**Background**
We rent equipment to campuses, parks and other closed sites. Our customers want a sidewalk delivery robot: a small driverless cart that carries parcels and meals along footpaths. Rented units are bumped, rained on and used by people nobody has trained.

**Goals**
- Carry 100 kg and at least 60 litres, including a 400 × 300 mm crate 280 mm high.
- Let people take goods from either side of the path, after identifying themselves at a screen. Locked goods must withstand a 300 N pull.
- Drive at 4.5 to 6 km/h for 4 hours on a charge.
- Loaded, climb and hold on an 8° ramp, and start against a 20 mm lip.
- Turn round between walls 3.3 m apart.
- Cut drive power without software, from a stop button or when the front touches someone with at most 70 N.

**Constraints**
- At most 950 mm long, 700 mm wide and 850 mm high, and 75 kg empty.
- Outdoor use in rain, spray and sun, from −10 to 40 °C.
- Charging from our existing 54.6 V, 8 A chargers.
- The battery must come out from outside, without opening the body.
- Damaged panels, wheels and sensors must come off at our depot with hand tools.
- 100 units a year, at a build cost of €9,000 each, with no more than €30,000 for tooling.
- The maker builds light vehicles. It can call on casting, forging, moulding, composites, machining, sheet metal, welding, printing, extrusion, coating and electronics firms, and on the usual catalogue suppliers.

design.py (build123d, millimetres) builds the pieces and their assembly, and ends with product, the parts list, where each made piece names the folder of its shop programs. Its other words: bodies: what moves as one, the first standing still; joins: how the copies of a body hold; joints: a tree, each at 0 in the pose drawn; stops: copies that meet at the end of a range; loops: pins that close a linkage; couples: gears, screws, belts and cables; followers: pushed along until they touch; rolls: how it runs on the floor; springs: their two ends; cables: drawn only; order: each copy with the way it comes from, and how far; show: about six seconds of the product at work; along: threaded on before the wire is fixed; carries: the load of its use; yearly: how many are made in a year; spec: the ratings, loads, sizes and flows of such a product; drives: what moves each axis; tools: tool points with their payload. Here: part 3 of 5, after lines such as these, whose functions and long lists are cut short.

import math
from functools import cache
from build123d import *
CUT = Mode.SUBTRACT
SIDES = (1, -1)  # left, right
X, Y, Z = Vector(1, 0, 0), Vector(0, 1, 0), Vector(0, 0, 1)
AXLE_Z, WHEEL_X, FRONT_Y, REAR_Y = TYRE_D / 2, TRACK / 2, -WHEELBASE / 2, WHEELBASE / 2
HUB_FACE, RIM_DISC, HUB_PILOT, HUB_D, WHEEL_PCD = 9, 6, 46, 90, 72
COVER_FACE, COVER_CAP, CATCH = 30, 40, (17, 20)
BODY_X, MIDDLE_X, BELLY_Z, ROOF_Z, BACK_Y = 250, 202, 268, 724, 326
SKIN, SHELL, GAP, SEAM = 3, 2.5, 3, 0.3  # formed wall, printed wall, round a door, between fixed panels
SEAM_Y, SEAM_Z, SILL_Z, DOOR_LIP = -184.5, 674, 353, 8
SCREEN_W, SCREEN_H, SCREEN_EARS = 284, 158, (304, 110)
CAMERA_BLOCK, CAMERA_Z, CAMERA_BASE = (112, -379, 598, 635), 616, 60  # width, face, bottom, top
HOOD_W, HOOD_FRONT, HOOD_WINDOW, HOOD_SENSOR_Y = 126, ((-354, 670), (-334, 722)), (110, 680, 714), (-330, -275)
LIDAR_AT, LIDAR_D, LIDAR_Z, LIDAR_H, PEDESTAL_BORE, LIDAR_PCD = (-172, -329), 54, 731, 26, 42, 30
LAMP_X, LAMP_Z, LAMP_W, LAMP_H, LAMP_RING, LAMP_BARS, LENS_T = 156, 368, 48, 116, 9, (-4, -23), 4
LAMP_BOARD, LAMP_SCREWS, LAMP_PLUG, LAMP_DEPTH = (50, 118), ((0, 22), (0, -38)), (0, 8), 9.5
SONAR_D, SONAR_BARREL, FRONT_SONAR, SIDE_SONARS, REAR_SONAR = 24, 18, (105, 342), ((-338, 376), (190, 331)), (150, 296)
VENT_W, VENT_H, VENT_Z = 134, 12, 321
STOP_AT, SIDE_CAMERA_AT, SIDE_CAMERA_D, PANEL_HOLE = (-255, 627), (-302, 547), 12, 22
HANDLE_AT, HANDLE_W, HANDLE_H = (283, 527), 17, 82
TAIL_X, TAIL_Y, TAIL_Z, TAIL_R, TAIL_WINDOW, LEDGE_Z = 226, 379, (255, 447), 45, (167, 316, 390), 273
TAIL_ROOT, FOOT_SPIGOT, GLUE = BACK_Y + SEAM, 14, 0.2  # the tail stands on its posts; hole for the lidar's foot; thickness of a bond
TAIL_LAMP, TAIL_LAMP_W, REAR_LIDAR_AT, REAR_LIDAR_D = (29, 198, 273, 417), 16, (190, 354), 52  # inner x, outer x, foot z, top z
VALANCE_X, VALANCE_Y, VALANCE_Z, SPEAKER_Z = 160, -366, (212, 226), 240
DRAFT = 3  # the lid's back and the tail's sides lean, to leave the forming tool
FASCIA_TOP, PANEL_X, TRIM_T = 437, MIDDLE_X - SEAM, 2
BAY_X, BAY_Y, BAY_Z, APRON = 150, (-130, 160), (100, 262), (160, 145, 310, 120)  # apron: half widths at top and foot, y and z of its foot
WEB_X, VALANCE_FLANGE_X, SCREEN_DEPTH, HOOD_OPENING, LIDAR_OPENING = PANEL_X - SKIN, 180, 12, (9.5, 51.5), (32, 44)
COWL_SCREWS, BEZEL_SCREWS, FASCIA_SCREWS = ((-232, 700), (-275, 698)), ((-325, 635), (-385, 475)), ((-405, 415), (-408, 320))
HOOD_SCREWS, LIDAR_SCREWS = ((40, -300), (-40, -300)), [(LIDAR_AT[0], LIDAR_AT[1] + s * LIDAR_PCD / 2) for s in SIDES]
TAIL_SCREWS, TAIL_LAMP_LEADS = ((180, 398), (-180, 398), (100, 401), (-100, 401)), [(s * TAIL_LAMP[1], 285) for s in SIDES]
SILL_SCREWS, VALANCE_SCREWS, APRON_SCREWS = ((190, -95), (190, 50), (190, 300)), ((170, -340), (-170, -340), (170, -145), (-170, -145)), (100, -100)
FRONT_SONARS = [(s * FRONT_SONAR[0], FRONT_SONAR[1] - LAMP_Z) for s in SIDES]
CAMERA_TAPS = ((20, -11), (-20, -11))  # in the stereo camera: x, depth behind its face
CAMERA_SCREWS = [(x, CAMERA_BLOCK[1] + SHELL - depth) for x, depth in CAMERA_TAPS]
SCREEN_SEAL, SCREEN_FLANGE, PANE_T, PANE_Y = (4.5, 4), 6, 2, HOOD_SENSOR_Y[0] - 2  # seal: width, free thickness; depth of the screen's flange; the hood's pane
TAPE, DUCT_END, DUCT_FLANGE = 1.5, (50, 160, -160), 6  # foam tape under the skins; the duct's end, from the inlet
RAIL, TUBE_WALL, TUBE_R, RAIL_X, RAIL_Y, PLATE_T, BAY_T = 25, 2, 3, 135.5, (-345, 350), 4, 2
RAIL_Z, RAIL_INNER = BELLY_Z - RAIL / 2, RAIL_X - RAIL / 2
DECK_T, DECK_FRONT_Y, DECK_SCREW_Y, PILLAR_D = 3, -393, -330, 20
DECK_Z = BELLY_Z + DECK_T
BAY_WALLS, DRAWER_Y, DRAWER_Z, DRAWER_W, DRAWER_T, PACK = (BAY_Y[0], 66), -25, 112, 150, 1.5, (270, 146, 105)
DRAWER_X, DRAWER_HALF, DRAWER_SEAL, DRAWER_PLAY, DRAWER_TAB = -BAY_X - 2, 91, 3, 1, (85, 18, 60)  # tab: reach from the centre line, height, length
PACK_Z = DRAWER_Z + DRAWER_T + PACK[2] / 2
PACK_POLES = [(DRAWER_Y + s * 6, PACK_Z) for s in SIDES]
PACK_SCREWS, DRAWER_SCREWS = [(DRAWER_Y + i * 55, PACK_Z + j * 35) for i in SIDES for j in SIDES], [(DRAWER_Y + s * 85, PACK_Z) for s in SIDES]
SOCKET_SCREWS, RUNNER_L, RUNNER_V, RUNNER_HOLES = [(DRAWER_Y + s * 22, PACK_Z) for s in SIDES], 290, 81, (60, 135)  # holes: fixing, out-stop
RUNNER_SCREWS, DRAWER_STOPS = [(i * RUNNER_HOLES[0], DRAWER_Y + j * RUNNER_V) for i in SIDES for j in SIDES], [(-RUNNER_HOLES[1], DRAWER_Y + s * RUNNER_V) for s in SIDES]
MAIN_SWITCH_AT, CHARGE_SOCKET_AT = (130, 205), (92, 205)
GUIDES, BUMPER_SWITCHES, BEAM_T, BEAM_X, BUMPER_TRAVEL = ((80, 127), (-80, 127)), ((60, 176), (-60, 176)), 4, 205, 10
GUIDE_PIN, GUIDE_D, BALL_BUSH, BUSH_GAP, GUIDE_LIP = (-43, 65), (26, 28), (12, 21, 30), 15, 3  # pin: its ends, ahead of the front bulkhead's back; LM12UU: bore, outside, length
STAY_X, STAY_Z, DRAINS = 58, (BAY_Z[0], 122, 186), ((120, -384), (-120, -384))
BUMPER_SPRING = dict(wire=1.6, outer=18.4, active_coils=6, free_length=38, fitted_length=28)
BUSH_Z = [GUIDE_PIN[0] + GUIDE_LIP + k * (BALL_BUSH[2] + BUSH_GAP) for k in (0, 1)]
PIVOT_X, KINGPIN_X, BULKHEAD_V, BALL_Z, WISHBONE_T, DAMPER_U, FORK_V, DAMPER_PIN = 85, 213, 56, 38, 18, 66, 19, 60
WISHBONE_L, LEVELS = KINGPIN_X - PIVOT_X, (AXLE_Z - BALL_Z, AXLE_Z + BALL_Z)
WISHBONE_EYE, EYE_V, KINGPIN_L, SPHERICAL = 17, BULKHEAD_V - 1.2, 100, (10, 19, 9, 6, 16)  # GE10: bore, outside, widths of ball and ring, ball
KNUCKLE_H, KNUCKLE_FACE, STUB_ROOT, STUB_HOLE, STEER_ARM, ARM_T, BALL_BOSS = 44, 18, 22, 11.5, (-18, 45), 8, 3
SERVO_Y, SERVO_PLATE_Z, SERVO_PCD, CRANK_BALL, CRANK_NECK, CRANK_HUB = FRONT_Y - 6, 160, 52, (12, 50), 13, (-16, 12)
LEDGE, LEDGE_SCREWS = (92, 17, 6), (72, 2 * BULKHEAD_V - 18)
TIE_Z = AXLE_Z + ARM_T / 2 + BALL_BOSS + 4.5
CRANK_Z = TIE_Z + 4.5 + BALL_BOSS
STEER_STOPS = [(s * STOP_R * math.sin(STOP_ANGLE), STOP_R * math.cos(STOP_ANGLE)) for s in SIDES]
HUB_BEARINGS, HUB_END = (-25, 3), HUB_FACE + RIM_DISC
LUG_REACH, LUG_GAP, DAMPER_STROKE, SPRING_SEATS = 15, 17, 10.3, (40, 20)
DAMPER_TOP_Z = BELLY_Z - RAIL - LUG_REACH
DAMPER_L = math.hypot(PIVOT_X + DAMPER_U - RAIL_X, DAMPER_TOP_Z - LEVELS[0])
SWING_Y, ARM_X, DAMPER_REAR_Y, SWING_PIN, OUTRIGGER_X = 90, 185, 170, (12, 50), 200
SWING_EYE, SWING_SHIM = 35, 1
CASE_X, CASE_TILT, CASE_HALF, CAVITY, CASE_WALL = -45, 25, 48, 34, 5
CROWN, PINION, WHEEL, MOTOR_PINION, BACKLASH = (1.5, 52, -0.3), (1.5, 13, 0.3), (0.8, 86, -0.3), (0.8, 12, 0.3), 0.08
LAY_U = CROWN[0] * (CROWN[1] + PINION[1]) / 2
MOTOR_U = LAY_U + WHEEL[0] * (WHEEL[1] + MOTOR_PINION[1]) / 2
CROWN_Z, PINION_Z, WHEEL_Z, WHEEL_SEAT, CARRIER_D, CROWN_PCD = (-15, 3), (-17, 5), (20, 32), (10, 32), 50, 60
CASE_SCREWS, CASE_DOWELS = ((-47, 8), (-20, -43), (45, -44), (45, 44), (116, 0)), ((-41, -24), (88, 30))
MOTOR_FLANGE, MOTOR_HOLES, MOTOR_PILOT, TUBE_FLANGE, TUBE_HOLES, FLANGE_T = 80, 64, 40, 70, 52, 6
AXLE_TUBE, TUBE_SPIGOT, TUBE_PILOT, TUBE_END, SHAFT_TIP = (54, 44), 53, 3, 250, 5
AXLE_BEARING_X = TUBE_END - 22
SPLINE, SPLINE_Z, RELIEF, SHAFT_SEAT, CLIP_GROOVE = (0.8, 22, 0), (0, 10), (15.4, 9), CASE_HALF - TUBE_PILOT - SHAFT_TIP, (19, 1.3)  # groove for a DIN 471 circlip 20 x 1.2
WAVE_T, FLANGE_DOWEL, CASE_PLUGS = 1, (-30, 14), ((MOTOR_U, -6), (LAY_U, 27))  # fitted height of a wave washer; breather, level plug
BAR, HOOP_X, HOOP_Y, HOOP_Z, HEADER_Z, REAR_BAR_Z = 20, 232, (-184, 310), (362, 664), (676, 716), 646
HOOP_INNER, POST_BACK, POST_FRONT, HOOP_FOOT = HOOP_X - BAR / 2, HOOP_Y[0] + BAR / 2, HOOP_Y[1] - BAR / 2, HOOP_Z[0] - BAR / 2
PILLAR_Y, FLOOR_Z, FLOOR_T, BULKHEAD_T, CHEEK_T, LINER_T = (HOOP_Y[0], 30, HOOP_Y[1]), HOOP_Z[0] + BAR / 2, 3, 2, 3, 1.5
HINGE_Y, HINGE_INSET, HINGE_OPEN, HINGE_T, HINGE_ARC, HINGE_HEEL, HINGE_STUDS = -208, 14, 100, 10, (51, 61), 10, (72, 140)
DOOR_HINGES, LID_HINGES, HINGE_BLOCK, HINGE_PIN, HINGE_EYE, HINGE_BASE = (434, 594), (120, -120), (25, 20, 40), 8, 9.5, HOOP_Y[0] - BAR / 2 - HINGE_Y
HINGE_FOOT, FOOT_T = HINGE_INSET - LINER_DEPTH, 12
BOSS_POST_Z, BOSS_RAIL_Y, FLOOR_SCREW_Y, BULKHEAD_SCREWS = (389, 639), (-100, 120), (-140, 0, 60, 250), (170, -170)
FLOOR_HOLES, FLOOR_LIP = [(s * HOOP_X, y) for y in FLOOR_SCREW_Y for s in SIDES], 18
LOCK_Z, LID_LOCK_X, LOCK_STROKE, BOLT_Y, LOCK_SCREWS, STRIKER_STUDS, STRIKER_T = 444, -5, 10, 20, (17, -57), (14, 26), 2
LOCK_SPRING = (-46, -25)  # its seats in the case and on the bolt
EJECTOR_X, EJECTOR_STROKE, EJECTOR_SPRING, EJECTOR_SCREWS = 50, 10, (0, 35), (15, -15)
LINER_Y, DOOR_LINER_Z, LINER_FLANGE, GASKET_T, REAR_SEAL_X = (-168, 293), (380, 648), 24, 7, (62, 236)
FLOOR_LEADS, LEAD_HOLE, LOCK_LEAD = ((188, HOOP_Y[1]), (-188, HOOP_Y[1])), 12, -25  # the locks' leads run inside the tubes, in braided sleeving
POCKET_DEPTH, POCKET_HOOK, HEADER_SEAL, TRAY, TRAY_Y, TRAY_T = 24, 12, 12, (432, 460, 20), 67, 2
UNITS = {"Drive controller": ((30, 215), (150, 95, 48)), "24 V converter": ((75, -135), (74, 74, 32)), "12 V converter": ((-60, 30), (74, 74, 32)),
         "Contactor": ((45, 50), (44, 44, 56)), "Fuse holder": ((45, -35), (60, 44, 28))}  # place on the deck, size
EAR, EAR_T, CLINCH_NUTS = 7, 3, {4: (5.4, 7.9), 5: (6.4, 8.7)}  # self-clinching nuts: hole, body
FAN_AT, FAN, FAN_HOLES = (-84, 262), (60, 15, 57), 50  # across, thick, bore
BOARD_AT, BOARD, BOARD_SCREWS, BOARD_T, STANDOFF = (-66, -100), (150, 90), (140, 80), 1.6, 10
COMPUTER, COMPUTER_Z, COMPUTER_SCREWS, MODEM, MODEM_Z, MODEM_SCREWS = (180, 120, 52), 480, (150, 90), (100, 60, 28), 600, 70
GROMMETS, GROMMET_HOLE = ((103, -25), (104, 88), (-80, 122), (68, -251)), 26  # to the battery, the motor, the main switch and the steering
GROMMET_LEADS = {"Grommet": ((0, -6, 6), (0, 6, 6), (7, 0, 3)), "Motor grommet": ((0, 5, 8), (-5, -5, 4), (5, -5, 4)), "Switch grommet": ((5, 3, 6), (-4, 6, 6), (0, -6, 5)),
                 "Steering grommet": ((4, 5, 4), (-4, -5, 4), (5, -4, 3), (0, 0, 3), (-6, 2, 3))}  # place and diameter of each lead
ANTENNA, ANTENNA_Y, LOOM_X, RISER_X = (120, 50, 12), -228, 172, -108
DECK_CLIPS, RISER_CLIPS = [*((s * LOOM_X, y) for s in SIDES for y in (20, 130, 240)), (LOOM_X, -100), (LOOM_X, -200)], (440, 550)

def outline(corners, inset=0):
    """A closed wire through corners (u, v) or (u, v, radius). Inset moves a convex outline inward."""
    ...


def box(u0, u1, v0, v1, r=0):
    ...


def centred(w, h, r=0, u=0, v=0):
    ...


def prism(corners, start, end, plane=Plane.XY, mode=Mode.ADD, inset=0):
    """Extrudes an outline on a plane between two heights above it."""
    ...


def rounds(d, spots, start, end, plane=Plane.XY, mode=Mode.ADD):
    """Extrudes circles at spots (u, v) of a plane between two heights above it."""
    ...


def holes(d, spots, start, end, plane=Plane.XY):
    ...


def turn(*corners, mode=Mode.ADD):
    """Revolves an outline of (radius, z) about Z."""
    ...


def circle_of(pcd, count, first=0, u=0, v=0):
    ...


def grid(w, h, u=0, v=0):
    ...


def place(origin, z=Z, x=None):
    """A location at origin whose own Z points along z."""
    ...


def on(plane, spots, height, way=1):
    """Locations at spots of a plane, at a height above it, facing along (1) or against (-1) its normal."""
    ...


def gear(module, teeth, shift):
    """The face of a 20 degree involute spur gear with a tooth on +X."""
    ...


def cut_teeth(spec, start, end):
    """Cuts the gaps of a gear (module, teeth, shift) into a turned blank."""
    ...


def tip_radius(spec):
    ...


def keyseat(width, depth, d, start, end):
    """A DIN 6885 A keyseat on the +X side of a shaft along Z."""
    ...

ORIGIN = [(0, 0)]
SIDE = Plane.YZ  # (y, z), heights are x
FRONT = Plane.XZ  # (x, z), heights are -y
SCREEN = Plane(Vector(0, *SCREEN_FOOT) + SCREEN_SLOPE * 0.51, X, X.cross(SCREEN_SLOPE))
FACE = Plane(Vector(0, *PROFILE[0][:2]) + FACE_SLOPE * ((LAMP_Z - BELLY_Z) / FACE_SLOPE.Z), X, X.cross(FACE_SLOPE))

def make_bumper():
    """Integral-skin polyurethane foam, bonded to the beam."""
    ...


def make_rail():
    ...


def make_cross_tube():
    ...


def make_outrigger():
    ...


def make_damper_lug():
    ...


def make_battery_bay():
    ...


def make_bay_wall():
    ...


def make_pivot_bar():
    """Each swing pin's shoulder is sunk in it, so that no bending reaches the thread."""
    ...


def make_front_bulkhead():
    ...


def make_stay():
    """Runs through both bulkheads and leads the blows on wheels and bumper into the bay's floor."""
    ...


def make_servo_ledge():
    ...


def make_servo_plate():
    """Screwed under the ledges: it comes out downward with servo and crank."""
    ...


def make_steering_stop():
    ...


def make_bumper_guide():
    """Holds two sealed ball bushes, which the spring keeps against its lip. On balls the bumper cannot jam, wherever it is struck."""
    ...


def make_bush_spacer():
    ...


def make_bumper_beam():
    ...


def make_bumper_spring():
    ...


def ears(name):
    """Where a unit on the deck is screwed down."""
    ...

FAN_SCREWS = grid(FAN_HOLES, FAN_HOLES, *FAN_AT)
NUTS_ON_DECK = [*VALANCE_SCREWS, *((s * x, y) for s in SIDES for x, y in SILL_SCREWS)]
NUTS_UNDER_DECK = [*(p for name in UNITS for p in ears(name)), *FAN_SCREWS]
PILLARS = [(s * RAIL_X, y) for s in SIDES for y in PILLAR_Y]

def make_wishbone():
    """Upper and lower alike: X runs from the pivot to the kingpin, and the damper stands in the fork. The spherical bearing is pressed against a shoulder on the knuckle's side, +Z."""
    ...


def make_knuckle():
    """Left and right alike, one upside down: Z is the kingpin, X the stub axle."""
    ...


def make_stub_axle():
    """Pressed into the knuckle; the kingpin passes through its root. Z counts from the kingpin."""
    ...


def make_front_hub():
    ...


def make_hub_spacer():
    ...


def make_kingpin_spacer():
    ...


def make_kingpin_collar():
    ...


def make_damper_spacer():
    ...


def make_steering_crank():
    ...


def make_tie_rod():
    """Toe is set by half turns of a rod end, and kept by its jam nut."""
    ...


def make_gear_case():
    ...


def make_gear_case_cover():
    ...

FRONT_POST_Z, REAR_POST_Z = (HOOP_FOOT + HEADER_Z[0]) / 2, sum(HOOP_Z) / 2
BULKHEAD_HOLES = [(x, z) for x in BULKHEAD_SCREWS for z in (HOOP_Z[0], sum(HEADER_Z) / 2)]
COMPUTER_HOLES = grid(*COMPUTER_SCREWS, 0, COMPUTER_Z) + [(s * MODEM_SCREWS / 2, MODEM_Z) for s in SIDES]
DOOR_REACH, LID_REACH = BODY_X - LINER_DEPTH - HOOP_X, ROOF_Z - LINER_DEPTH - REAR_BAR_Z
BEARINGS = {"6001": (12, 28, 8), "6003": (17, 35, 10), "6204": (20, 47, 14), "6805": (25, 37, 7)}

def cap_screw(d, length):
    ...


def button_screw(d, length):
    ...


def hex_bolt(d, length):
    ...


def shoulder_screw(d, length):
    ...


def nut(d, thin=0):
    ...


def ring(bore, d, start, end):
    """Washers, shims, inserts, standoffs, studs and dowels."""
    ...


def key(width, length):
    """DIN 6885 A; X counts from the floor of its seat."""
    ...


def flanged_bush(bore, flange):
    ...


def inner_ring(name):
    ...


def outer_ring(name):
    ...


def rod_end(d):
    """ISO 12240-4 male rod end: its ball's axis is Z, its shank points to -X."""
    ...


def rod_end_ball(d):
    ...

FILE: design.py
@cache
def spherical_ring():
    _, d, _, width, ball = SPHERICAL
    with BuildPart() as part:
        rounds(d, ORIGIN, -width / 2, width / 2)
        Sphere(ball / 2 + 0.04, mode=CUT)
    return part.part


@cache
def spherical_ball():
    bore, _, width, _, ball = SPHERICAL
    with BuildPart() as part:
        Sphere(ball / 2)
        prism(centred(ball + 1, ball + 1), -width / 2, width / 2, mode=Mode.INTERSECT)
        holes(bore, ORIGIN, -width, width)
    return part.part


@cache
def guide_pin():
    tail, nose = GUIDE_PIN
    r = BALL_BUSH[0] / 2 - 0.02
    with BuildPart() as part:
        turn((0, tail), (r - 0.8, tail), (r, tail + 0.8), (r, nose), (4, nose), (4, nose + 12), (0, nose + 12))
        holes(6, ORIGIN, tail, tail + 14)
    return part.part


@cache
def grommet(hole, t, leads=()):
    """With leads, it has a membrane that seals round each."""
    r = hole / 2
    with BuildPart() as part:
        turn((r - 1.5, -1.5), (r + 1, -1.5), (r + 1, 0), (r, 0), (r, t), (r + 3, t), (r + 3, t + 2), (r - 1.5, t + 2))
        if leads:
            rounds(hole - 2, ORIGIN, 0, t)
        for u, v, d in leads:
            holes(d, [(u, v)], 0, t)
    return part.part


@cache
def loom_clip():
    with BuildPart() as part:
        prism(centred(28, 14, 2), 0, 2)
        prism(box(-13, 13, 0, 19, 3), -2.5, 2.5, FRONT)
        prism(box(-11, 11, 2, 17, 1), -2.5, 2.5, FRONT, CUT)
    return part.part


# ---------------------------------------------------------------- bought units

def damper_eye(z):
    rounds(20, [(0, z)], 0.2 - LUG_GAP / 2, LUG_GAP / 2 - 0.2, SIDE)
    holes(8.05, [(0, z)], -LUG_GAP, LUG_GAP, SIDE)


DAMPER_CAP = 96


@cache
def damper_tube():
    seat = SPRING_SEATS[0]
    with BuildPart() as part:
        turn((0, 8), (6, 8), (6, 18), (11, 20), (11, seat - 5), (17, seat - 5), (17, seat), (11, seat), (11, DAMPER_CAP), (4.05, DAMPER_CAP), (4.05, DAMPER_CAP - 6), (8, DAMPER_CAP - 6), (8, seat), (0, seat))
        damper_eye(0)
    return part.part


@cache
def damper_rod():
    """Its buffer meets the tube's cap at full bump, its piston at full droop."""
    piston, buffer, seat = DAMPER_CAP - 6 - DAMPER_STROKE, DAMPER_CAP + DAMPER_STROKE, DAMPER_L - SPRING_SEATS[1]
    with BuildPart() as part:
        turn((0, piston - 12), (7.95, piston - 12), (7.95, piston), (4, piston), (4, buffer), (9, buffer), (9, seat), (17, seat), (17, seat + 3), (6, seat + 4), (6, DAMPER_L - 8), (0, DAMPER_L - 8))
        damper_eye(DAMPER_L)
    return part.part


@cache
def damper_spring():
    """5 wire, six working coils, 92 long when free: 47 N/mm."""
    low, high = SPRING_SEATS[0] + 2.55, DAMPER_L - SPRING_SEATS[1] - 2.55
    with BuildPart() as part:
        with BuildLine():
            coil = Helix((high - low) / 7, high - low, 14, center=(0, 0, low))
        with BuildSketch(Plane(coil @ 0, z_dir=coil % 0)):
            Circle(2.5)
        sweep(is_frenet=True)
    return part.part


@cache
def differential_carrier():
    body, r = 19, CARRIER_D / 2
    with BuildPart() as part:
        turn((10.2, -CAVITY - 7), (12.5, -CAVITY - 7), (12.5, -CAVITY), (14, -CAVITY), (14, CROWN_Z[0] - 7), (34, CROWN_Z[0] - 7), (34, CROWN_Z[0]), (r, CROWN_Z[0]), (r, body), (13, body), (13, CAVITY - 1),
             (14, CAVITY - 1), (14, CAVITY), (12.5, CAVITY), (12.5, CAVITY + 7), (10.2, CAVITY + 7), (10.2, 15.1), (20, 15.1), (20, -15.1), (10.2, -15.1))
        prism(centred(22, 24, 5), -r, r, FRONT, CUT)
        rounds(7, ORIGIN, -r + 1, r - 1, SIDE)
        for s in SIDES:
            with Locations(place((s * 14, 0, 0), X * s)):
                Cone(4, 10, 6)
        holes(4, circle_of(CROWN_PCD, 6), CROWN_Z[0] - 7, CROWN_Z[0])
    return part.part


@cache
def side_gear():
    with BuildPart() as part:
        turn((0, SHAFT_TIP), (11, SHAFT_TIP), (17, 11), (17, 15), (0, 15))
        extrude(Plane.XY.offset(4) * gear(*SPLINE[:2], 0.07), 11, dir=Z, mode=CUT)
    return part.part


MOTOR_L, BRAKE_L = 100, 30


@cache
def motor_stator():
    """Z counts from the mounting face."""
    with BuildPart() as part:
        prism(centred(MOTOR_FLANGE, MOTOR_FLANGE, 7), 0, 8)
        turn((7.05, -4), (MOTOR_PILOT / 2 - 0.02, -4), (MOTOR_PILOT / 2 - 0.02, 0), (39, 0), (39, MOTOR_L), (7.05, MOTOR_L))
        prism(centred(26, 14, 2, 0, -43), 55, 90)  # terminal box
        holes(14.1, ORIGIN, 0, 8)
        holes(45, ORIGIN, 16, MOTOR_L - 16)
        holes(6.6, grid(MOTOR_HOLES, MOTOR_HOLES), 0, 8)
    return part.part


@cache
def motor_rotor():
    tip, root, r = WHEEL_Z[0] - 1 - CASE_HALF, WHEEL_Z[1] + 2 - CASE_HALF, tip_radius(MOTOR_PINION)
    with BuildPart() as part:
        turn((0, tip), (r, tip), (r, root), (7, root + 2), (7, 16.2), (22, 16.2), (22, MOTOR_L - 16.2), (7, MOTOR_L - 16.2), (7, MOTOR_L), (5, MOTOR_L), (5, MOTOR_L + BRAKE_L + 6), (0, MOTOR_L + BRAKE_L + 6))
        cut_teeth(MOTOR_PINION, tip, root)
    return part.part


@cache
def motor_brake():
    with BuildPart() as part:
        turn((5.1, 0), (38, 0), (38, 5), (30, 5), (30, 11), (38, 11), (38, BRAKE_L), (5.1, BRAKE_L))
        prism(box(-5, 5, -56, -36, 2), 18, 22)  # hand release
    return part.part


@cache
def motor_encoder():
    with BuildPart() as part:
        turn((5.1, 0), (20, 0), (20, 12, 2), (0, 12), (0, 8), (5.1, 8))
    return part.part


@cache
def servo_case():
    """Z counts from the mounting face: reducer below, motor, encoder and driver above."""
    with BuildPart() as part:
        turn((10.05, -PLATE_T), (15, -PLATE_T), (15, 0), (32, 0), (32, 46), (28.5, 46), (28.5, 98, 3), (0, 98), (0, 93), (4.05, 93), (4.05, 86.2), (14.5, 86.2), (14.5, 51.8), (4.05, 51.8), (4.05, 40.2),
             (22.5, 40.2), (22.5, 12), (10.05, 12))
        prism(centred(12, 20, 2, 32), 70, 86)  # socket
        holes(5, circle_of(SERVO_PCD, 4), 0, 10)
    return part.part


@cache
def servo_rotor():
    with BuildPart() as part:
        turn((0, 18), (4, 18), (4, 52), (14, 52), (14, 86), (4, 86), (4, 92), (0, 92))
    return part.part


SERVO_TIP = CRANK_Z + CRANK_HUB[0] + 0.3 - SERVO_PLATE_Z - PLATE_T


@cache
def servo_output():
    shoulder = CRANK_Z + CRANK_HUB[1] - SERVO_PLATE_Z - PLATE_T
    with BuildPart() as part:
        turn((0, SERVO_TIP), (6.99, SERVO_TIP), (6.99, shoulder), (10, shoulder), (10, 12.1), (22, 12.1), (22, 40), (4.2, 40), (4.2, 17), (0, 17))
        keyseat(5, 3, 14, SERVO_TIP + 1, SERVO_TIP + 26)
        holes(6, ORIGIN, SERVO_TIP, SERVO_TIP + 14)
    return part.part


@cache
def shaft_seal():
    with BuildPart() as part:
        turn((17.5, 1), (19, 1), (19, 5), (22, 5), (22, 0), (23.5, 0), (23.5, 7), (17.5, 7))
    return part.part


@cache
def lock_case():
    """Z is the bolt's axis; the base lies at y = BOLT_Y, with a screw each side of the striker."""
    with BuildPart() as part:
        prism(box(-10, 10, -10, BOLT_Y, 1), -50, 0)
        prism(box(-7, 7, BOLT_Y - 2, BOLT_Y), LOCK_SCREWS[1] - 7, LOCK_SCREWS[0] + 7)
        prism(centred(10.2, 10.2), LOCK_SPRING[0], 0, mode=CUT)
        holes(4.3, [(0, w) for w in LOCK_SCREWS], -BOLT_Y, 0, FRONT)
    return part.part


@cache
def ejector_case():
    """Z is the pin's axis; the base lies at y = BOLT_Y."""
    with BuildPart() as part:
        rounds(14, ORIGIN, -7, LID_REACH - 6)
        prism(box(-5, 5, 0, BOLT_Y), -7, 7)
        prism(box(EJECTOR_SCREWS[1] - 7, EJECTOR_SCREWS[0] + 7, BOLT_Y - 2, BOLT_Y), -7, 7)
        holes(8.2, ORIGIN, EJECTOR_SPRING[0], LID_REACH)
        holes(4.3, [(w, 0) for w in EJECTOR_SCREWS], -BOLT_Y, 0, FRONT)
    return part.part


@cache
def ejector_pin():
    with BuildPart() as part:
        turn((0, EJECTOR_SPRING[1]), (4, EJECTOR_SPRING[1]), (4, LID_REACH, 3), (0, LID_REACH))
    return part.part


@cache
def antenna():
    w, l, h = ANTENNA
    with BuildPart() as part:
        prism(centred(w, l, 8), -h, 0)
    return part.part


@cache
def lock_bolt():
    with BuildPart() as part:
        prism([(-5, LOCK_SPRING[1]), (5, LOCK_SPRING[1]), (5, 1), (-4, LOCK_STROKE), (-5, LOCK_STROKE)], -5, 5, FRONT)
    return part.part


@cache
def finned_case(w, l, h, fins=True):
    """A sealed case on z = 0 with its sockets toward -Y."""
    with BuildPart() as part:
        prism(centred(w, l, 4), 0, h)
        prism(centred(0.6 * w, 10, 1, 0, -l / 2), 5, 21)
        for k in range(int(w / 12) - 1 if fins else 0):
            prism(centred(7, l + 2, 0, 12 * (k - (int(w / 12) - 2) / 2)), h - 9, h, mode=CUT)
    return part.part


@cache
def deck_unit(name):
    w, l, h = UNITS[name][1]
    with BuildPart() as part:
        add(finned_case(w, l, h, l > 50))
        prism(centred(w + 4 * EAR, 16, 4), 0, EAR_T)
        holes(4.5, [(s * (w / 2 + EAR), 0) for s in SIDES], 0, EAR_T)
    return part.part


@cache
def wall_unit(size, spots):
    with BuildPart() as part:
        add(finned_case(*size))
        holes(4, spots, 0, 8)
    return part.part


@cache
def battery_pack():
    length, w, h = PACK
    with BuildPart() as part:
        prism(centred(w, h, 4, DRAWER_Y, PACK_Z), 0, length, SIDE)
        prism(centred(28, 14, 2, DRAWER_Y, PACK_Z), length, length + 14, SIDE)  # plug
        holes(5, PACK_POLES, length + 2, length + 14, SIDE)
        holes(5, PACK_SCREWS, 0, 10, SIDE)
    return part.part


@cache
def battery_socket():
    depth = 2 * BAY_X - BAY_T - PACK[0] - 1
    with BuildPart() as part:
        prism(centred(56, 26, 3, DRAWER_Y, PACK_Z), -depth, 0, SIDE)
        pocket = centred(28.4, 14.4, 2, DRAWER_Y, PACK_Z)
        prism(pocket, -depth, 13 - depth, SIDE, CUT)
        loft([SIDE.offset(x - depth) * Face(outline(pocket, -flare)) for x, flare in ((0, 2.5), (4, 0))], ruled=True, mode=CUT)
        holes(4, SOCKET_SCREWS, -8, 0, SIDE)
        holes(5, PACK_POLES, -depth, -4, SIDE)
    return part.part


@cache
def panel_part(head, high, barrel, depth):
    """A round sensor, switch or socket: its head stands on z = 0, its barrel goes through the panel."""
    with BuildPart() as part:
        turn((0, -depth), (barrel / 2, -depth), (barrel / 2, 0), (head / 2, 0), (head / 2, high, min(high, 6) / 2), (0, high))
    return part.part


@cache
def stop_button():
    with BuildPart() as part:
        turn((0, -40), (PANEL_HOLE / 2, -40), (PANEL_HOLE / 2, 0), (18, 0), (18, 4), (16, 5), (16, 20), (18, 21), (18, 35, 3), (0, 35))
    return part.part


@cache
def roof_lidar():
    with BuildPart() as part:
        turn((0, -3), (PEDESTAL_BORE / 2 - 0.1, -3), (PEDESTAL_BORE / 2 - 0.1, 0), (LIDAR_D / 2, 0), (LIDAR_D / 2, LIDAR_H, 1.5), (0, LIDAR_H))
        holes(4, circle_of(LIDAR_PCD, 2, 90), -3, 9)
    return part.part

@cache
def hood_sensor():
    width, low, high = HOOD_WINDOW
    with BuildPart() as part:
        prism(box(-width / 2, width / 2, low, high, 2), -HOOD_SENSOR_Y[1], -HOOD_SENSOR_Y[0], FRONT)
        holes(3, HOOD_SCREWS, low, low + 8)
    return part.part


@cache
def stereo_camera():
    with BuildPart() as part:
        prism(centred(96, 26, 4), -22, 0)
        rounds(12, [(s * CAMERA_BASE / 2, 0) for s in SIDES], 0, SHELL + 1)
        holes(3, CAMERA_TAPS, 5, 13, FRONT)
    return part.part


@cache
def screen():
    with BuildPart() as part:
        prism(centred(SCREEN_W, SCREEN_H, 2), -14, 0)
        prism(centred(SCREEN_W, SCREEN_H, 2), -SCREEN_DEPTH, -SCREEN_FLANGE, inset=-SCREEN_SEAL[0])
        prism(centred(SCREEN_EARS[0] + 10, SCREEN_EARS[1] + 12, 3), -SCREEN_DEPTH - 1.5, -SCREEN_DEPTH)
        holes(3.2, grid(*SCREEN_EARS), -SCREEN_DEPTH - 1.5, -SCREEN_DEPTH)
    return part.part


@cache
def fan():
    across, thick, bore = FAN
    with BuildPart() as part:
        prism(centred(across, across, 4), 0, thick)
        holes(bore, ORIGIN, 0, thick)
        rounds(26, ORIGIN, 0, thick)
        for low in (0, thick - 1.5):
            turn(*box(20, 21.5, low, low + 1.5))  # a guard on each face
            for w, h in ((bore + 1, 2), (2, bore + 1)):
                prism(centred(w, h), low, low + 1.5)
        holes(4.4, grid(FAN_HOLES, FAN_HOLES), 0, thick)
    return part.part


@cache
def speaker():
    with BuildPart() as part:
        turn((22.5, 0), (25, 0), (25, 3), (14, 10), (14, 17), (0, 17), (0, 6), (8, 6))
    return part.part


# ---------------------------------------------------------------- where the copies stand

def along(frames, *heights, flip=False):
    """For each frame, copies at heights on its Z axis; flip turns them over."""
    return [f * Pos(0, 0, h) * Rot(180 * flip, 0, 0) for f in frames for h in heights]


def ends(frames, half):
    """For each frame, two copies that face away from each other on its Z axis."""
    return [f * Rot(turned, 0, 0) * Pos(0, 0, half) for f in frames for turned in (0, 180)]


def within(frames, spots, height, way=1, plane=Plane.XY):
    return [f * p for f in frames for p in on(plane, spots, height, way)]


def both(spots, x, way=1):
    """Copies at (y, z) spots on the left and on the right, facing out (1) or in (-1)."""
    return [place((s * x, y, z), X * s * way) for s in SIDES for y, z in spots]


def swing(arm, post):
    """Degrees from full droop to full bump of an arm whose damper stands between these two points, measured from its pivot."""
    a, p = math.hypot(*arm), math.hypot(*post)
    angle = lambda length: math.degrees(math.acos((a * a + p * p - length * length) / (2 * a * p)))
    return [round(angle(DAMPER_L) - angle(DAMPER_L + s * DAMPER_STROKE), 2) for s in SIDES]


HOME = [Location()]
FRONT_WHEELS, REAR_WHEELS = ([place((s * WHEEL_X, y, AXLE_Z), X * s, Y * s) for s in SIDES] for y in (FRONT_Y, REAR_Y))
WHEELS = FRONT_WHEELS + REAR_WHEELS
WISHBONES = [place((s * PIVOT_X, FRONT_Y, z), Z * up, X * s) for s in SIDES for z, up in zip(LEVELS, SIDES)]
WISHBONE_AXES = [place(w.position, -Y) for w in WISHBONES]
BALLS = [w * Pos(WISHBONE_L, 0, 0) for w in WISHBONES]
KINGPINS = [Pos(s * KINGPIN_X, FRONT_Y, AXLE_Z) for s in SIDES]
TIE_POINTS = [(Vector(s * CRANK_BALL[0], SERVO_Y + CRANK_BALL[1], TIE_Z), Vector(s * (KINGPIN_X + STEER_ARM[0]), FRONT_Y + STEER_ARM[1], TIE_Z)) for s in SIDES]
TIE_ENDS = [place(p, Z, p - q) for pair in TIE_POINTS for p, q in (pair, pair[::-1])]
SERVO, CRANK = Pos(0, SERVO_Y, SERVO_PLATE_Z + PLATE_T), Pos(0, SERVO_Y, CRANK_Z)
DAMPER_EYES = [(Vector(s * (PIVOT_X + DAMPER_U), FRONT_Y, LEVELS[0]), Vector(s * RAIL_X, FRONT_Y, DAMPER_TOP_Z), -Y) for s in SIDES]
DAMPER_EYES += [(Vector(s * ARM_X, DAMPER_REAR_Y, RAIL_Z - DAMPER_L), Vector(s * ARM_X, DAMPER_REAR_Y, RAIL_Z), X * s) for s in SIDES]
DAMPERS = [place(foot, head - foot, axis) for foot, head, axis in DAMPER_EYES]
DAMPER_FEET, DAMPER_HEADS = ([place(eyes[k], eyes[2]) for eyes in DAMPER_EYES] for k in (0, 1))
LUGGED_EYES, LUG_OFFSET = DAMPER_HEADS + DAMPER_FEET[2:], (LUG_GAP + PLATE_T) / 2
CASE = place((CASE_X, REAR_Y, AXLE_Z), X, (0, -math.cos(math.radians(CASE_TILT)), math.sin(math.radians(CASE_TILT))))
LAYSHAFT, MOTOR = CASE * Pos(LAY_U, 0, 0), CASE * Pos(MOTOR_U, 0, CASE_HALF)
TUBES = ends([CASE], CASE_HALF - TUBE_PILOT)
SWING_AXES = both([(SWING_Y, AXLE_Z)], ARM_X)
HINGES = [place((s * (BODY_X - HINGE_INSET), HINGE_Y, z), -Z * s, Y) for s in SIDES for z in DOOR_HINGES] + [place((x, HINGE_Y, ROOF_Z - HINGE_INSET), X, Y) for x in LID_HINGES]
LOCK_CASES = [Pos(s * HOOP_X, POST_FRONT - BOLT_Y, LOCK_Z) for s in SIDES] + [place((LID_LOCK_X, POST_FRONT - BOLT_Y, REAR_BAR_Z), X, -Z)]
LATCHES = [lock * Rot(0, 0, turned) for lock, turned in zip(LOCK_CASES, (0, 180, 180))]
REACHES = (DOOR_REACH, DOOR_REACH, LID_REACH)
LINER_FIXINGS = [[*within(HINGES[2 * k:2 * k + 2], [(u, 0) for u in HINGE_STUDS], -HINGE_FOOT, 1, FRONT), *within([LATCHES[k]], [(0, w) for w in STRIKER_STUDS], REACHES[k], -1, SIDE)] for k in range(3)]
BOSSES = [p for s in SIDES for p in [*(place((s * HOOP_X, POST_BACK - BAR, z), Y, X * s) for z in BOSS_POST_Z), *(place((s * HOOP_X, y, HOOP_FOOT), Z, X * s) for y in BOSS_RAIL_Y)]]
LAMPS = on(FACE, [(s * LAMP_X, 0) for s in SIDES], 0)
WEBS = [Pos(WEB_X, 0, 0), Pos(-PANEL_X, 0, 0)]
TAIL_LAMPS = [Pos(0, TAIL_Y, 0), Pos(0, TAIL_Y, 0) * Rot(0, 0, 180)]
GUIDE_AXES, BULKHEAD_FRONT = on(FRONT, GUIDES, BULKHEAD_V - FRONT_Y), FRONT_Y - BULKHEAD_V - PLATE_T
BAY_FITTINGS = [place((-BAY_X, *spot), -X) for spot in (MAIN_SWITCH_AT, CHARGE_SOCKET_AT)]
INLET, EJECTOR = on(FACE, [(0, VENT_Z - LAMP_Z)], 0), [Pos(EJECTOR_X, POST_FRONT - BOLT_Y, REAR_BAR_Z)]
DUCT_FAN = within(INLET, [DUCT_END[:2]], DUCT_END[2] - DUCT_FLANGE, -1)

AT = {
    "Rail": [Pos(s * RAIL_X, sum(RAIL_Y) / 2, RAIL_Z) for s in SIDES],
    "Cross tube": [Pos(0, RAIL_Y[1] - RAIL / 2, RAIL_Z)],
    "Outrigger": [Pos(s * (OUTRIGGER_X + RAIL_X + RAIL / 2) / 2, DAMPER_REAR_Y + LUG_REACH + RAIL / 2, RAIL_Z) for s in SIDES],
    "Damper lug": along([place(head, -Y, X) if k < 2 else place(head, X, -Z) for k, (_, head, _) in enumerate(DAMPER_EYES)], LUG_OFFSET, -LUG_OFFSET),
    "Battery bay": HOME,
    "Bay wall": [Pos(0, y + BAY_T, 0) for y in BAY_WALLS],
    "Pivot bar": [place((0, SWING_Y, AXLE_Z), X)],
    "Front bulkhead": [Pos(0, FRONT_Y - s * (BULKHEAD_V + PLATE_T / 2), 0) for s in SIDES],
    "Servo plate": along([SERVO], -PLATE_T),
    "Stay": [Pos(s * STAY_X, 0, 0) for s in SIDES],
    "Servo ledge": [Pos(0, FRONT_Y, SERVO_PLATE_Z + PLATE_T) * Rot(0, 0, turned) for turned in (0, 180)],
    "Ledge screw": on(Plane.XY, grid(*LEDGE_SCREWS, 0, FRONT_Y), SERVO_PLATE_Z, -1),
    "Bumper guide": GUIDE_AXES,
    "Steering stop": within([SERVO], STEER_STOPS, -0.5),
    "Bumper switch": on(FRONT, BUMPER_SWITCHES, -BULKHEAD_FRONT),
    "Bumper switch nut": on(FRONT, BUMPER_SWITCHES, -BULKHEAD_FRONT) + on(FRONT, BUMPER_SWITCHES, -BULKHEAD_FRONT - PLATE_T, -1),
    "Ball bush": along(GUIDE_AXES, *BUSH_Z),
    "Bush spacer": along(GUIDE_AXES, BUSH_Z[0] + BALL_BUSH[2]),
    "Spring washer": along(GUIDE_AXES, BUSH_Z[1] + BALL_BUSH[2]),
    "Guide pin": GUIDE_AXES,
    "Guide washer": along(GUIDE_AXES, GUIDE_PIN[0], flip=True),
    "Guide screw": along(GUIDE_AXES, GUIDE_PIN[0] - 1.6, flip=True),
    "Bumper spring": along(GUIDE_AXES, GUIDE_PIN[1] - BUMPER_SPRING["fitted_length"]),
    "Bumper beam": HOME,
    "Guide pin nut": along(GUIDE_AXES, GUIDE_PIN[1] + BEAM_T),
    "Bumper": HOME,

    "Servo": [SERVO], "Servo rotor": [SERVO], "Servo output": [SERVO],
    "Servo screw": within([SERVO], circle_of(SERVO_PCD, 4), -PLATE_T, -1),
    "Crank key": [SERVO * Pos(4, 0, SERVO_TIP + 1)],
    "Steering crank": [CRANK],
    "Crank washer": along([CRANK], CRANK_HUB[0], flip=True),
    "Crank screw": along([CRANK], CRANK_HUB[0] - 1.6, flip=True),
    "Wishbone": WISHBONES,
    "Wishbone bush": ends(WISHBONE_AXES, EYE_V),
    "Wishbone pin": along(WISHBONE_AXES, BULKHEAD_V + PLATE_T),
    "Wishbone nut": along(WISHBONE_AXES, -BULKHEAD_V - PLATE_T, flip=True),
    "Ball joint": BALLS, "Joint ball": BALLS,
    "Knuckle": [k * Rot(0, turned, 0) for k, turned in zip(KINGPINS, (0, 180))],
    "Stub axle": along(FRONT_WHEELS, KINGPIN_X - WHEEL_X),
    "Kingpin spacer": ends(KINGPINS, KNUCKLE_H / 2),
    "Kingpin collar": ends(KINGPINS, BALL_Z + SPHERICAL[2] / 2),
    "Kingpin": along(KINGPINS, -KINGPIN_L / 2, flip=True),
    "Kingpin nut": along(KINGPINS, KINGPIN_L / 2),
    "Tie rod": [place((p + q) / 2, q - p, Z) for p, q in TIE_POINTS],
    "Tie rod end": TIE_ENDS, "Tie rod ball": TIE_ENDS,
    "Toe nut": within(TIE_ENDS, ORIGIN, -22, 1, SIDE),
    "Tie rod screw": [e * Rot(180 * (k % 2 == 0), 0, 0) * Pos(0, 0, 4.5) for k, e in enumerate(TIE_ENDS)],
    "Front hub": FRONT_WHEELS,
    "Hub bearing": along(FRONT_WHEELS, *HUB_BEARINGS), "Hub bearing race": along(FRONT_WHEELS, *HUB_BEARINGS),
    "Hub spacer": along(FRONT_WHEELS, HUB_BEARINGS[0] + 10),
    "Stub washer": along(FRONT_WHEELS, HUB_BEARINGS[1] + 10),
    "Stub bolt": along(FRONT_WHEELS, HUB_BEARINGS[1] + 12),
    "Damper": DAMPERS, "Damper rod": DAMPERS, "Damper spring": DAMPERS,
    "Damper spacer": ends(DAMPER_FEET[:2], LUG_GAP / 2),
    "Damper foot pin": along(DAMPER_FEET[:2], DAMPER_PIN / 2),
    "Damper foot nut": along(DAMPER_FEET[:2], -DAMPER_PIN / 2, flip=True),
    "Damper pin": along(LUGGED_EYES, LUG_GAP / 2 + PLATE_T),
    "Damper nut": along(LUGGED_EYES, -LUG_GAP / 2 - PLATE_T, flip=True),

    "Gear case": [CASE], "Gear case cover": [CASE],
    "Case dowel": within([CASE], CASE_DOWELS, -8),
    "Case screw": within([CASE], CASE_SCREWS, -CASE_HALF, -1),
    "Breather": within([CASE], CASE_PLUGS[:1], -CASE_HALF, -1), "Level plug": within([CASE], CASE_PLUGS[1:], -CASE_HALF, -1),
    "Carrier wave washer": along([CASE], -CAVITY - BEARINGS["6805"][2], flip=True), "Layshaft wave washer": along([LAYSHAFT], -CAVITY - BEARINGS["6001"][2], flip=True),
    "Flange dowel": within(TUBES, [FLANGE_DOWEL], TUBE_PILOT - 6),
    "Differential": [CASE], "Crown wheel": [CASE],
    "Crown screw": within([CASE], circle_of(CROWN_PCD, 6), CROWN_Z[1]),
    "Side gear": [place(CASE.position, X * s, Y * s) for s in SIDES],
    "Carrier bearing": ends([CASE], CAVITY), "Carrier bearing race": ends([CASE], CAVITY),
    "Layshaft": [LAYSHAFT], "Layshaft wheel": [LAYSHAFT],
    "Layshaft key": [LAYSHAFT * Pos(4, 0, WHEEL_SEAT[0] + 1)],
    "Layshaft shim": along([LAYSHAFT], WHEEL_Z[1]),
    "Layshaft bearing": ends([LAYSHAFT], CAVITY), "Layshaft bearing race": ends([LAYSHAFT], CAVITY),
    "Drive motor": [MOTOR], "Drive rotor": [MOTOR * Rot(0, 0, 180 / MOTOR_PINION[1])],
    "Motor brake": along([MOTOR], MOTOR_L), "Motor encoder": along([MOTOR], MOTOR_L + BRAKE_L),
    "Motor screw": within([MOTOR], grid(MOTOR_HOLES, MOTOR_HOLES), 8),
    "Left axle tube": TUBES[:1], "Right axle tube": TUBES[1:],
    "Tube flange": along(TUBES, TUBE_PILOT),
    "Flange screw": within(TUBES, grid(TUBE_HOLES, TUBE_HOLES), TUBE_PILOT + FLANGE_T),
    "Trailing arm": [Pos(s * (ARM_X + k * LUG_OFFSET), 0, 0) for s in SIDES for k in (-1, 1)],
    "Pivot sleeve": along(SWING_AXES, 1.2 - SWING_EYE / 2),
    "Pivot bush": ends(SWING_AXES, SWING_EYE / 2 - 1.2),
    "Swing pin": along(SWING_AXES, SWING_EYE / 2),
    "Swing shim": along(SWING_AXES, -SWING_EYE / 2 - SWING_SHIM),
    "Left half shaft": [place((CASE_X + SHAFT_TIP, REAR_Y, AXLE_Z), X, Y)], "Right half shaft": [place((CASE_X - SHAFT_TIP, REAR_Y, AXLE_Z), -X, -Y)],
    "Axle bearing": [p for t, w in zip(TUBES, REAR_WHEELS) for p in (t, w * Pos(0, 0, AXLE_BEARING_X - WHEEL_X))],
    "Shaft circlip": along(TUBES, -0.05),
    "Axle seal": along(REAR_WHEELS, TUBE_END - 7 - WHEEL_X),
    "Hub key": [w * Pos(6.5, 0, HUB_END - 30) for w in REAR_WHEELS],
    "Rear hub": REAR_WHEELS,
    "Hub washer": along(REAR_WHEELS, HUB_END),
    "Hub bolt": along(REAR_WHEELS, HUB_END + 2),
    "Rim": WHEELS, "Tyre": WHEELS,
    "Wheel bolt": within(WHEELS, circle_of(WHEEL_PCD, 4), HUB_END),
    "Left wheel cover": WHEELS[::2], "Right wheel cover": WHEELS[1::2],
    "Centre cap": along(WHEELS, COVER_FACE - 1.8),

    "Drawer runner": [Pos(0, DRAWER_Y, BAY_Z[0] + BAY_T) * Rot(0, 0, turned) for turned in (0, 180)],
    "Drawer stop": on(Plane.XY, DRAWER_STOPS, BAY_Z[0], -1),
    "Runner screw": on(Plane.XY, RUNNER_SCREWS, BAY_Z[0], -1),
    "Drawer tray": [Pos(DRAWER_X, DRAWER_Y, DRAWER_Z)],
    "Drawer front": [Pos(DRAWER_X, 0, 0)], "Battery": [Pos(DRAWER_X, 0, 0)],
    "Drawer handle": [Pos(DRAWER_X - BAY_T, DRAWER_Y, PACK_Z)], "Drawer gasket": [Pos(-BAY_X, 0, 0)],
    "Battery screw": on(SIDE, PACK_SCREWS, DRAWER_X - BAY_T, -1),
    "Drawer screw": on(SIDE, DRAWER_SCREWS, DRAWER_X - BAY_T, -1),
    "Drawer nut": on(SIDE, DRAWER_SCREWS, BAY_T - BAY_X),
    "Battery socket": [Pos(BAY_X - BAY_T, 0, 0)],
    "Battery contact": on(SIDE, PACK_POLES, BAY_X - BAY_T - 4, -1),
    "Socket screw": on(SIDE, SOCKET_SCREWS, BAY_X),
    "Main switch": BAY_FITTINGS[:1], "Charge socket": BAY_FITTINGS[1:],
    "Panel nut": along(BAY_FITTINGS, -BAY_T, flip=True) + [place((BODY_X - SKIN, *STOP_AT), -X)],
    "Deck": [Pos(0, 0, BELLY_Z)],
    "Deck screw": on(Plane.XY, [(s * RAIL_X, DECK_SCREW_Y) for s in SIDES], DECK_Z),
    "Deck nut": on(Plane.XY, NUTS_ON_DECK, DECK_Z) + on(Plane.XY, NUTS_UNDER_DECK, BELLY_Z, -1),
    "Fan": [Pos(*FAN_AT, DECK_Z), *DUCT_FAN], "Fan cowl": [Pos(*FAN_AT, BELLY_Z)],
    "Duct screw": within(DUCT_FAN, grid(FAN_HOLES, FAN_HOLES), FAN[1]),
    "Fan screw": on(Plane.XY, FAN_SCREWS, DECK_Z + FAN[1]),
    **{name: [Pos(*spot, BELLY_Z)] for name, spot in zip(GROMMET_LEADS, GROMMETS)},
    "Loom clip": on(Plane.XY, DECK_CLIPS, DECK_Z) + on(FRONT, [(RISER_X, z) for z in RISER_CLIPS], -POST_BACK),
    **{name: [Pos(*spot, DECK_Z)] for name, (spot, _) in UNITS.items()},
    "Unit screw": on(Plane.XY, [p for name in UNITS for p in ears(name)], DECK_Z + EAR_T),
    "Board standoff": on(Plane.XY, grid(*BOARD_SCREWS, *BOARD_AT), BELLY_Z),
    "Control board": [Pos(*BOARD_AT, BELLY_Z + STANDOFF)],
    "Board screw": on(Plane.XY, grid(*BOARD_SCREWS, *BOARD_AT), BELLY_Z + STANDOFF + BOARD_T),
    "Valance": HOME,
    "Speaker": [place((0, VALANCE_Y + TRIM_T, SPEAKER_Z), Y)],
    "Valance screw": on(Plane.XY, VALANCE_SCREWS, BELLY_Z - TRIM_T, -1),
    "Left sill": HOME, "Right sill": HOME,
    "Sill tab": [Pos(0, 0, BELLY_Z - TRIM_T / 2) * Rot(0, turned, 0) for turned in (0, 180)],
    "Sill screw": on(Plane.XY, [(s * x, y) for s in SIDES for x, y in SILL_SCREWS], BELLY_Z - TRIM_T, -1),
    "Apron": HOME,
    "Apron screw": on(FRONT, [(x, RAIL_Z) for x in APRON_SCREWS], -RAIL_Y[1] - LINER_T, -1),

    "Pillar": on(Plane.XY, PILLARS, DECK_Z),
    "Pillar foot screw": on(Plane.XY, PILLARS, BELLY_Z - TUBE_WALL, -1),
    "Pillar head screw": on(Plane.XY, PILLARS, HOOP_FOOT + TUBE_WALL),
    "Floor bar": [Pos(0, y, HOOP_Z[0]) for y in PILLAR_Y],
    "Bottom bar": [Pos(s * HOOP_X, sum(HOOP_Y) / 2, HOOP_Z[0]) for s in SIDES],
    "Top bar": [Pos(s * HOOP_X, sum(HOOP_Y) / 2, HOOP_Z[1]) for s in SIDES],
    "Front post": [place((s * HOOP_X, HOOP_Y[0], FRONT_POST_Z), Z, X) for s in SIDES],
    "Rear post": [place((s * HOOP_X, HOOP_Y[1], REAR_POST_Z), Z, X * s) for s in SIDES],
    "Lock bar": [Pos(0, HOOP_Y[1], REAR_BAR_Z)],
    "Header": [Pos(0, HOOP_Y[0], sum(HEADER_Z) / 2)],
    "Cheek": [Pos(WEB_X - CHEEK_T, 0, 0), Pos(-WEB_X, 0, 0)],
    "Cheek nut": both(COWL_SCREWS + BEZEL_SCREWS + FASCIA_SCREWS, WEB_X - CHEEK_T, -1),
    "Bulkhead": [Pos(0, POST_BACK, 0)],
    "Bulkhead screw": on(FRONT, BULKHEAD_HOLES, -POST_BACK - BULKHEAD_T, -1),
    "Computer": [place((0, POST_BACK, COMPUTER_Z), -Y, X)], "Modem": [place((0, POST_BACK, MODEM_Z), -Y, X)],
    "Computer screw": on(FRONT, COMPUTER_HOLES, -POST_BACK - BULKHEAD_T, -1),
    "Front floor": [Pos(0, 0, FLOOR_Z)], "Rear floor": [Pos(0, 0, FLOOR_Z)],
    "Cargo tray": [Pos(0, TRAY_Y, FLOOR_Z + FLOOR_T + 0.1)],
    "Floor grommet": on(Plane.XY, FLOOR_LEADS, HOOP_FOOT + TUBE_WALL, -1),
    "Floor nut": on(Plane.XY, FLOOR_HOLES, FLOOR_Z),
    "Floor screw": on(Plane.XY, FLOOR_HOLES, FLOOR_Z + FLOOR_T),
    "Hinge block": HINGES, "Hinge arm": HINGES, "Friction ring": HINGES,
    "Hinge pin": along(HINGES, -HINGE_BLOCK[2] / 2),
    "Lock": LOCK_CASES, "Lock bolt": LATCHES, "Lock spring": LATCHES,
    "Lock screw": within(LOCK_CASES, [(0, w) for w in LOCK_SCREWS], 2 - BOLT_Y, 1, FRONT),
    "Ejector": EJECTOR, "Ejector pin": EJECTOR, "Ejector spring": EJECTOR,
    "Ejector screw": within(EJECTOR, [(w, 0) for w in EJECTOR_SCREWS], 2 - BOLT_Y, 1, FRONT),
    "Door tape": [Pos(BODY_X - SKIN - TAPE, 0, 0), Pos(SKIN - BODY_X, 0, 0)], "Lid tape": [Pos(0, 0, ROOF_Z - SKIN - TAPE)], "Panel tape": [Pos(0, BACK_Y - SKIN, 0)],
    "Door gasket": [Pos(HOOP_X + BAR / 2, 0, 0), Pos(-HOOP_X - BAR / 2 - GASKET_T, 0, 0)],
    "Lid gasket": [Pos(s * HOOP_X, 0, SEAM_Z) for s in SIDES],
    "Header gasket": [Pos(0, SEAM_Y, 0)],
    "Grip gasket": [Pos(0, BACK_Y - SKIN, 0)],
    "Rear seal": [Pos(x, BACK_Y - SKIN, SEAM_Z - GAP / 2) for x in (0, -sum(REAR_SEAL_X))],
    "Left door": HOME, "Right door": HOME, "Lid": HOME, "Left door liner": HOME, "Right door liner": HOME, "Lid liner": HOME,
    "Handle": [place((s * BODY_X, *HANDLE_AT), X * s, Y) for s in SIDES],
    "Door striker": LATCHES[:2], "Lid striker": LATCHES[2:],
    "Liner stud": [p for fixings in LINER_FIXINGS for p in along(fixings[:4], -LINER_T)],
    "Striker stud": [p for fixings in LINER_FIXINGS for p in along(fixings[4:], -LINER_T)],
    "Liner nut": [p for fixings in LINER_FIXINGS for p in along(fixings[:4], FOOT_T) + along(fixings[4:], STRIKER_T)],

    "Left side panel": HOME, "Right side panel": HOME, "Left fin": HOME, "Right fin": HOME, "Rear panel": HOME,
    "Panel boss": BOSSES, "Panel insert": BOSSES,
    "Panel screw": along(BOSSES, TUBE_WALL),
    "Stop button": [place((BODY_X, *STOP_AT), X)], "Stop ring": [place((BODY_X, *STOP_AT), X)],
    "Camera": [place((BODY_X, *SIDE_CAMERA_AT), X), place((0, TAIL_Y + GLUE / 2, TAIL_LAMP[3]), Y)],
    "Sonar": both(SIDE_SONARS, BODY_X) + on(FACE, FRONT_SONARS, 0) + [place((s * REAR_SONAR[0], TAIL_Y + GLUE / 2, REAR_SONAR[1]), Y) for s in SIDES],
    "Grip": [place((0, BACK_Y - SKIN, SEAM_Z), Y.rotate(Axis.X, DRAFT), -X)],
    "Cowl": HOME, "Hood": HOME, "Bezel": HOME, "Camera block": HOME, "Fascia": HOME, "Tail": HOME, "Lidar foot": HOME,
    "Cowl web": WEBS, "Bezel web": WEBS, "Fascia web": WEBS,
    "Screen rail": on(SCREEN, [(s * SCREEN_EARS[0] / 2, 0) for s in SIDES], 0),
    "Lamp housing": LAMPS, "Air inlet": INLET,
    "Tail post": on(FRONT, TAIL_SCREWS, -BACK_Y, -1),
    "Web screw": [p for spots in (COWL_SCREWS, BEZEL_SCREWS, FASCIA_SCREWS) for p in both(spots, PANEL_X)],
    "Lidar pedestal": HOME, "Roof lidar": [Pos(*LIDAR_AT, LIDAR_Z)],
    "Lidar screw": on(Plane.XY, LIDAR_SCREWS, LIDAR_Z - 6, -1),
    "Hood sensor": HOME, "Hood pane": [Pos(0, PANE_Y, 0)], "Antenna": [Pos(0, ANTENNA_Y, ROOF_Z - SKIN)],
    "Hood screw": on(Plane.XY, HOOD_SCREWS, HOOD_WINDOW[1] - SHELL, -1),
    "Stereo camera": [place((0, CAMERA_BLOCK[1] + SHELL, CAMERA_Z), -Y, X)],
    "Camera screw": on(Plane.XY, CAMERA_SCREWS, CAMERA_BLOCK[2], -1),
    "Screen": [SCREEN.location], "Screen gasket": on(SCREEN, ORIGIN, -SKIN - SCREEN_SEAL[1]),
    "Screen screw": on(SCREEN, grid(*SCREEN_EARS), -SCREEN_DEPTH - 1.5, -1),
    "Lamp lens": along(LAMPS, -SKIN),
    "Lamp board": along(LAMPS, -LAMP_DEPTH - BOARD_T),
    "Lamp screw": within(LAMPS, LAMP_SCREWS, -LAMP_DEPTH - BOARD_T, -1),
    "Tail light": [Pos(0, -SKIN - 1, 0) * t for t in TAIL_LAMPS], "Tail lens": [Pos(0, LENS_T / 2 - SKIN, 0) * t for t in TAIL_LAMPS],
    "Rear lidar": [Pos(*REAR_LIDAR_AT, TAIL_Z[1] + 1)], "Lidar nut": [Pos(*REAR_LIDAR_AT, TAIL_Z[1] - 11) * Rot(180, 0, 0)],
    "Tail screw": on(FRONT, TAIL_SCREWS, SKIN - BACK_Y),
}
AT["Axle bearing race"], AT["Indicator lens"] = AT["Axle bearing"], AT["Tail lens"]
# Behind the skin; the last of each kind are the tail's, whose heads stand 0.1 off on their seals
AT["Sonar nut"] = along(AT["Sonar"][:6], -SKIN, flip=True) + along(AT["Sonar"][6:], -SKIN - GLUE / 2, flip=True)
AT["Camera nut"] = along(AT["Camera"][:1], -SKIN, flip=True) + along(AT["Camera"][1:], -SKIN - GLUE / 2, flip=True)


if __name__ == "__main__":
    assembly = Compound(children=[
        *[at * make_rail() for at in AT["Rail"]],  # Rail
        AT["Cross tube"][0] * make_cross_tube(),  # Cross tube-1
        *[at * make_outrigger() for at in AT["Outrigger"]],  # Outrigger
        *[at * make_damper_lug() for at in AT["Damper lug"]],  # Damper lug
        AT["Battery bay"][0] * make_battery_bay(),  # Battery bay-1
        *[at * make_bay_wall() for at in AT["Bay wall"]],  # Bay wall
        AT["Pivot bar"][0] * make_pivot_bar(),  # Pivot bar-1
        *[at * make_front_bulkhead() for at in AT["Front bulkhead"]],  # Front bulkhead
        AT["Servo plate"][0] * make_servo_plate(),  # Servo plate-1
        *[at * make_stay() for at in AT["Stay"]],  # Stay
        *[at * make_servo_ledge() for at in AT["Servo ledge"]],  # Servo ledge
        *[at * button_screw(6, 10) for at in AT["Ledge screw"]],  # Ledge screw
        *[at * make_bumper_guide() for at in AT["Bumper guide"]],  # Bumper guide
        *[at * make_steering_stop() for at in AT["Steering stop"]],  # Steering stop
        *[at * ring(0, 12, -10, 49) for at in AT["Bumper switch"]],  # Bumper switch
        *[at * nut(12, 6) for at in AT["Bumper switch nut"]],  # Bumper switch nut
        *[at * ring(*BALL_BUSH[:2], 0, BALL_BUSH[2]) for at in AT["Ball bush"]],  # Ball bush
        *[at * make_bush_spacer() for at in AT["Bush spacer"]],  # Bush spacer
        *[at * ring(13, 20, 0, 2) for at in AT["Spring washer"]],  # Spring washer
        *[at * guide_pin() for at in AT["Guide pin"]],  # Guide pin
        *[at * ring(6.4, 18, 0, 1.6) for at in AT["Guide washer"]],  # Guide washer
        *[at * cap_screw(6, 12) for at in AT["Guide screw"]],  # Guide screw
        *[at * make_bumper_spring() for at in AT["Bumper spring"]],  # Bumper spring
        AT["Bumper beam"][0] * make_bumper_beam(),  # Bumper beam-1
        *[at * nut(8, 6.8) for at in AT["Guide pin nut"]],  # Guide pin nut
        AT["Bumper"][0] * make_bumper(),  # Bumper-1
        AT["Servo"][0] * servo_case(),  # Servo-1
        AT["Servo rotor"][0] * servo_rotor(),  # Servo rotor-1
        AT["Servo output"][0] * servo_output(),  # Servo output-1
        *[at * cap_screw(5, 12) for at in AT["Servo screw"]],  # Servo screw
        AT["Crank key"][0] * key(5, 25),  # Crank key-1
        AT["Steering crank"][0] * make_steering_crank(),  # Steering crank-1
        AT["Crank washer"][0] * ring(6.4, 18, 0, 1.6),  # Crank washer-1
        AT["Crank screw"][0] * cap_screw(6, 12),  # Crank screw-1
        *[at * make_wishbone() for at in AT["Wishbone"]],  # Wishbone
        *[at * flanged_bush(8, 15) for at in AT["Wishbone bush"]],  # Wishbone bush
        *[at * shoulder_screw(8, 2 * (BULKHEAD_V + PLATE_T)) for at in AT["Wishbone pin"]],  # Wishbone pin
        *[at * nut(6) for at in AT["Wishbone nut"]],  # Wishbone nut
        *[at * spherical_ring() for at in AT["Ball joint"]],  # Ball joint
        *[at * spherical_ball() for at in AT["Joint ball"]],  # Joint ball

        *[at * make_knuckle() for at in AT["Knuckle"]],  # Knuckle
        *[at * make_stub_axle() for at in AT["Stub axle"]],  # Stub axle
        *[at * make_kingpin_spacer() for at in AT["Kingpin spacer"]],  # Kingpin spacer
        *[at * make_kingpin_collar() for at in AT["Kingpin collar"]],  # Kingpin collar
        *[at * shoulder_screw(10, KINGPIN_L) for at in AT["Kingpin"]],  # Kingpin
        *[at * nut(8) for at in AT["Kingpin nut"]],  # Kingpin nut
        *[at * make_tie_rod() for at in AT["Tie rod"]],  # Tie rod
        *[at * rod_end(6) for at in AT["Tie rod end"]],  # Tie rod end
        *[at * rod_end_ball(6) for at in AT["Tie rod ball"]],  # Tie rod ball
        *[at * nut(6, 3) for at in AT["Toe nut"]],  # Toe nut
        *[at * cap_screw(6, 20) for at in AT["Tie rod screw"]],  # Tie rod screw
        *[at * make_front_hub() for at in AT["Front hub"]],  # Front hub
        *[at * outer_ring("6003") for at in AT["Hub bearing"]],  # Hub bearing
        *[at * inner_ring("6003") for at in AT["Hub bearing race"]],  # Hub bearing race
        *[at * make_hub_spacer() for at in AT["Hub spacer"]],  # Hub spacer
        *[at * ring(8.4, 24, 0, 2) for at in AT["Stub washer"]],  # Stub washer
        *[at * hex_bolt(8, 16) for at in AT["Stub bolt"]],  # Stub bolt
        *[at * damper_tube() for at in AT["Damper"]],  # Damper
        *[at * damper_rod() for at in AT["Damper rod"]],  # Damper rod
        *[at * damper_spring() for at in AT["Damper spring"]],  # Damper spring
        *[at * make_damper_spacer() for at in AT["Damper spacer"]],  # Damper spacer
        *[at * shoulder_screw(8, DAMPER_PIN) for at in AT["Damper foot pin"]],  # Damper foot pin
        *[at * nut(6) for at in AT["Damper foot nut"]],  # Damper foot nut
        *[at * shoulder_screw(8, LUG_GAP + 2 * PLATE_T) for at in AT["Damper pin"]],  # Damper pin
        *[at * nut(6) for at in AT["Damper nut"]],  # Damper nut
        AT["Gear case"][0] * make_gear_case(),  # Gear case-1
        AT["Gear case cover"][0] * make_gear_case_cover(),  # Gear case cover-1
        *[at * ring(0, 5, 0, 16) for at in AT["Case dowel"]],  # Case dowel
        *[at * cap_screw(5, 60) for at in AT["Case screw"]],  # Case screw
        AT["Breather"][0] * hex_bolt(8, 10),  # Breather-1
        AT["Level plug"][0] * hex_bolt(8, 10),  # Level plug-1
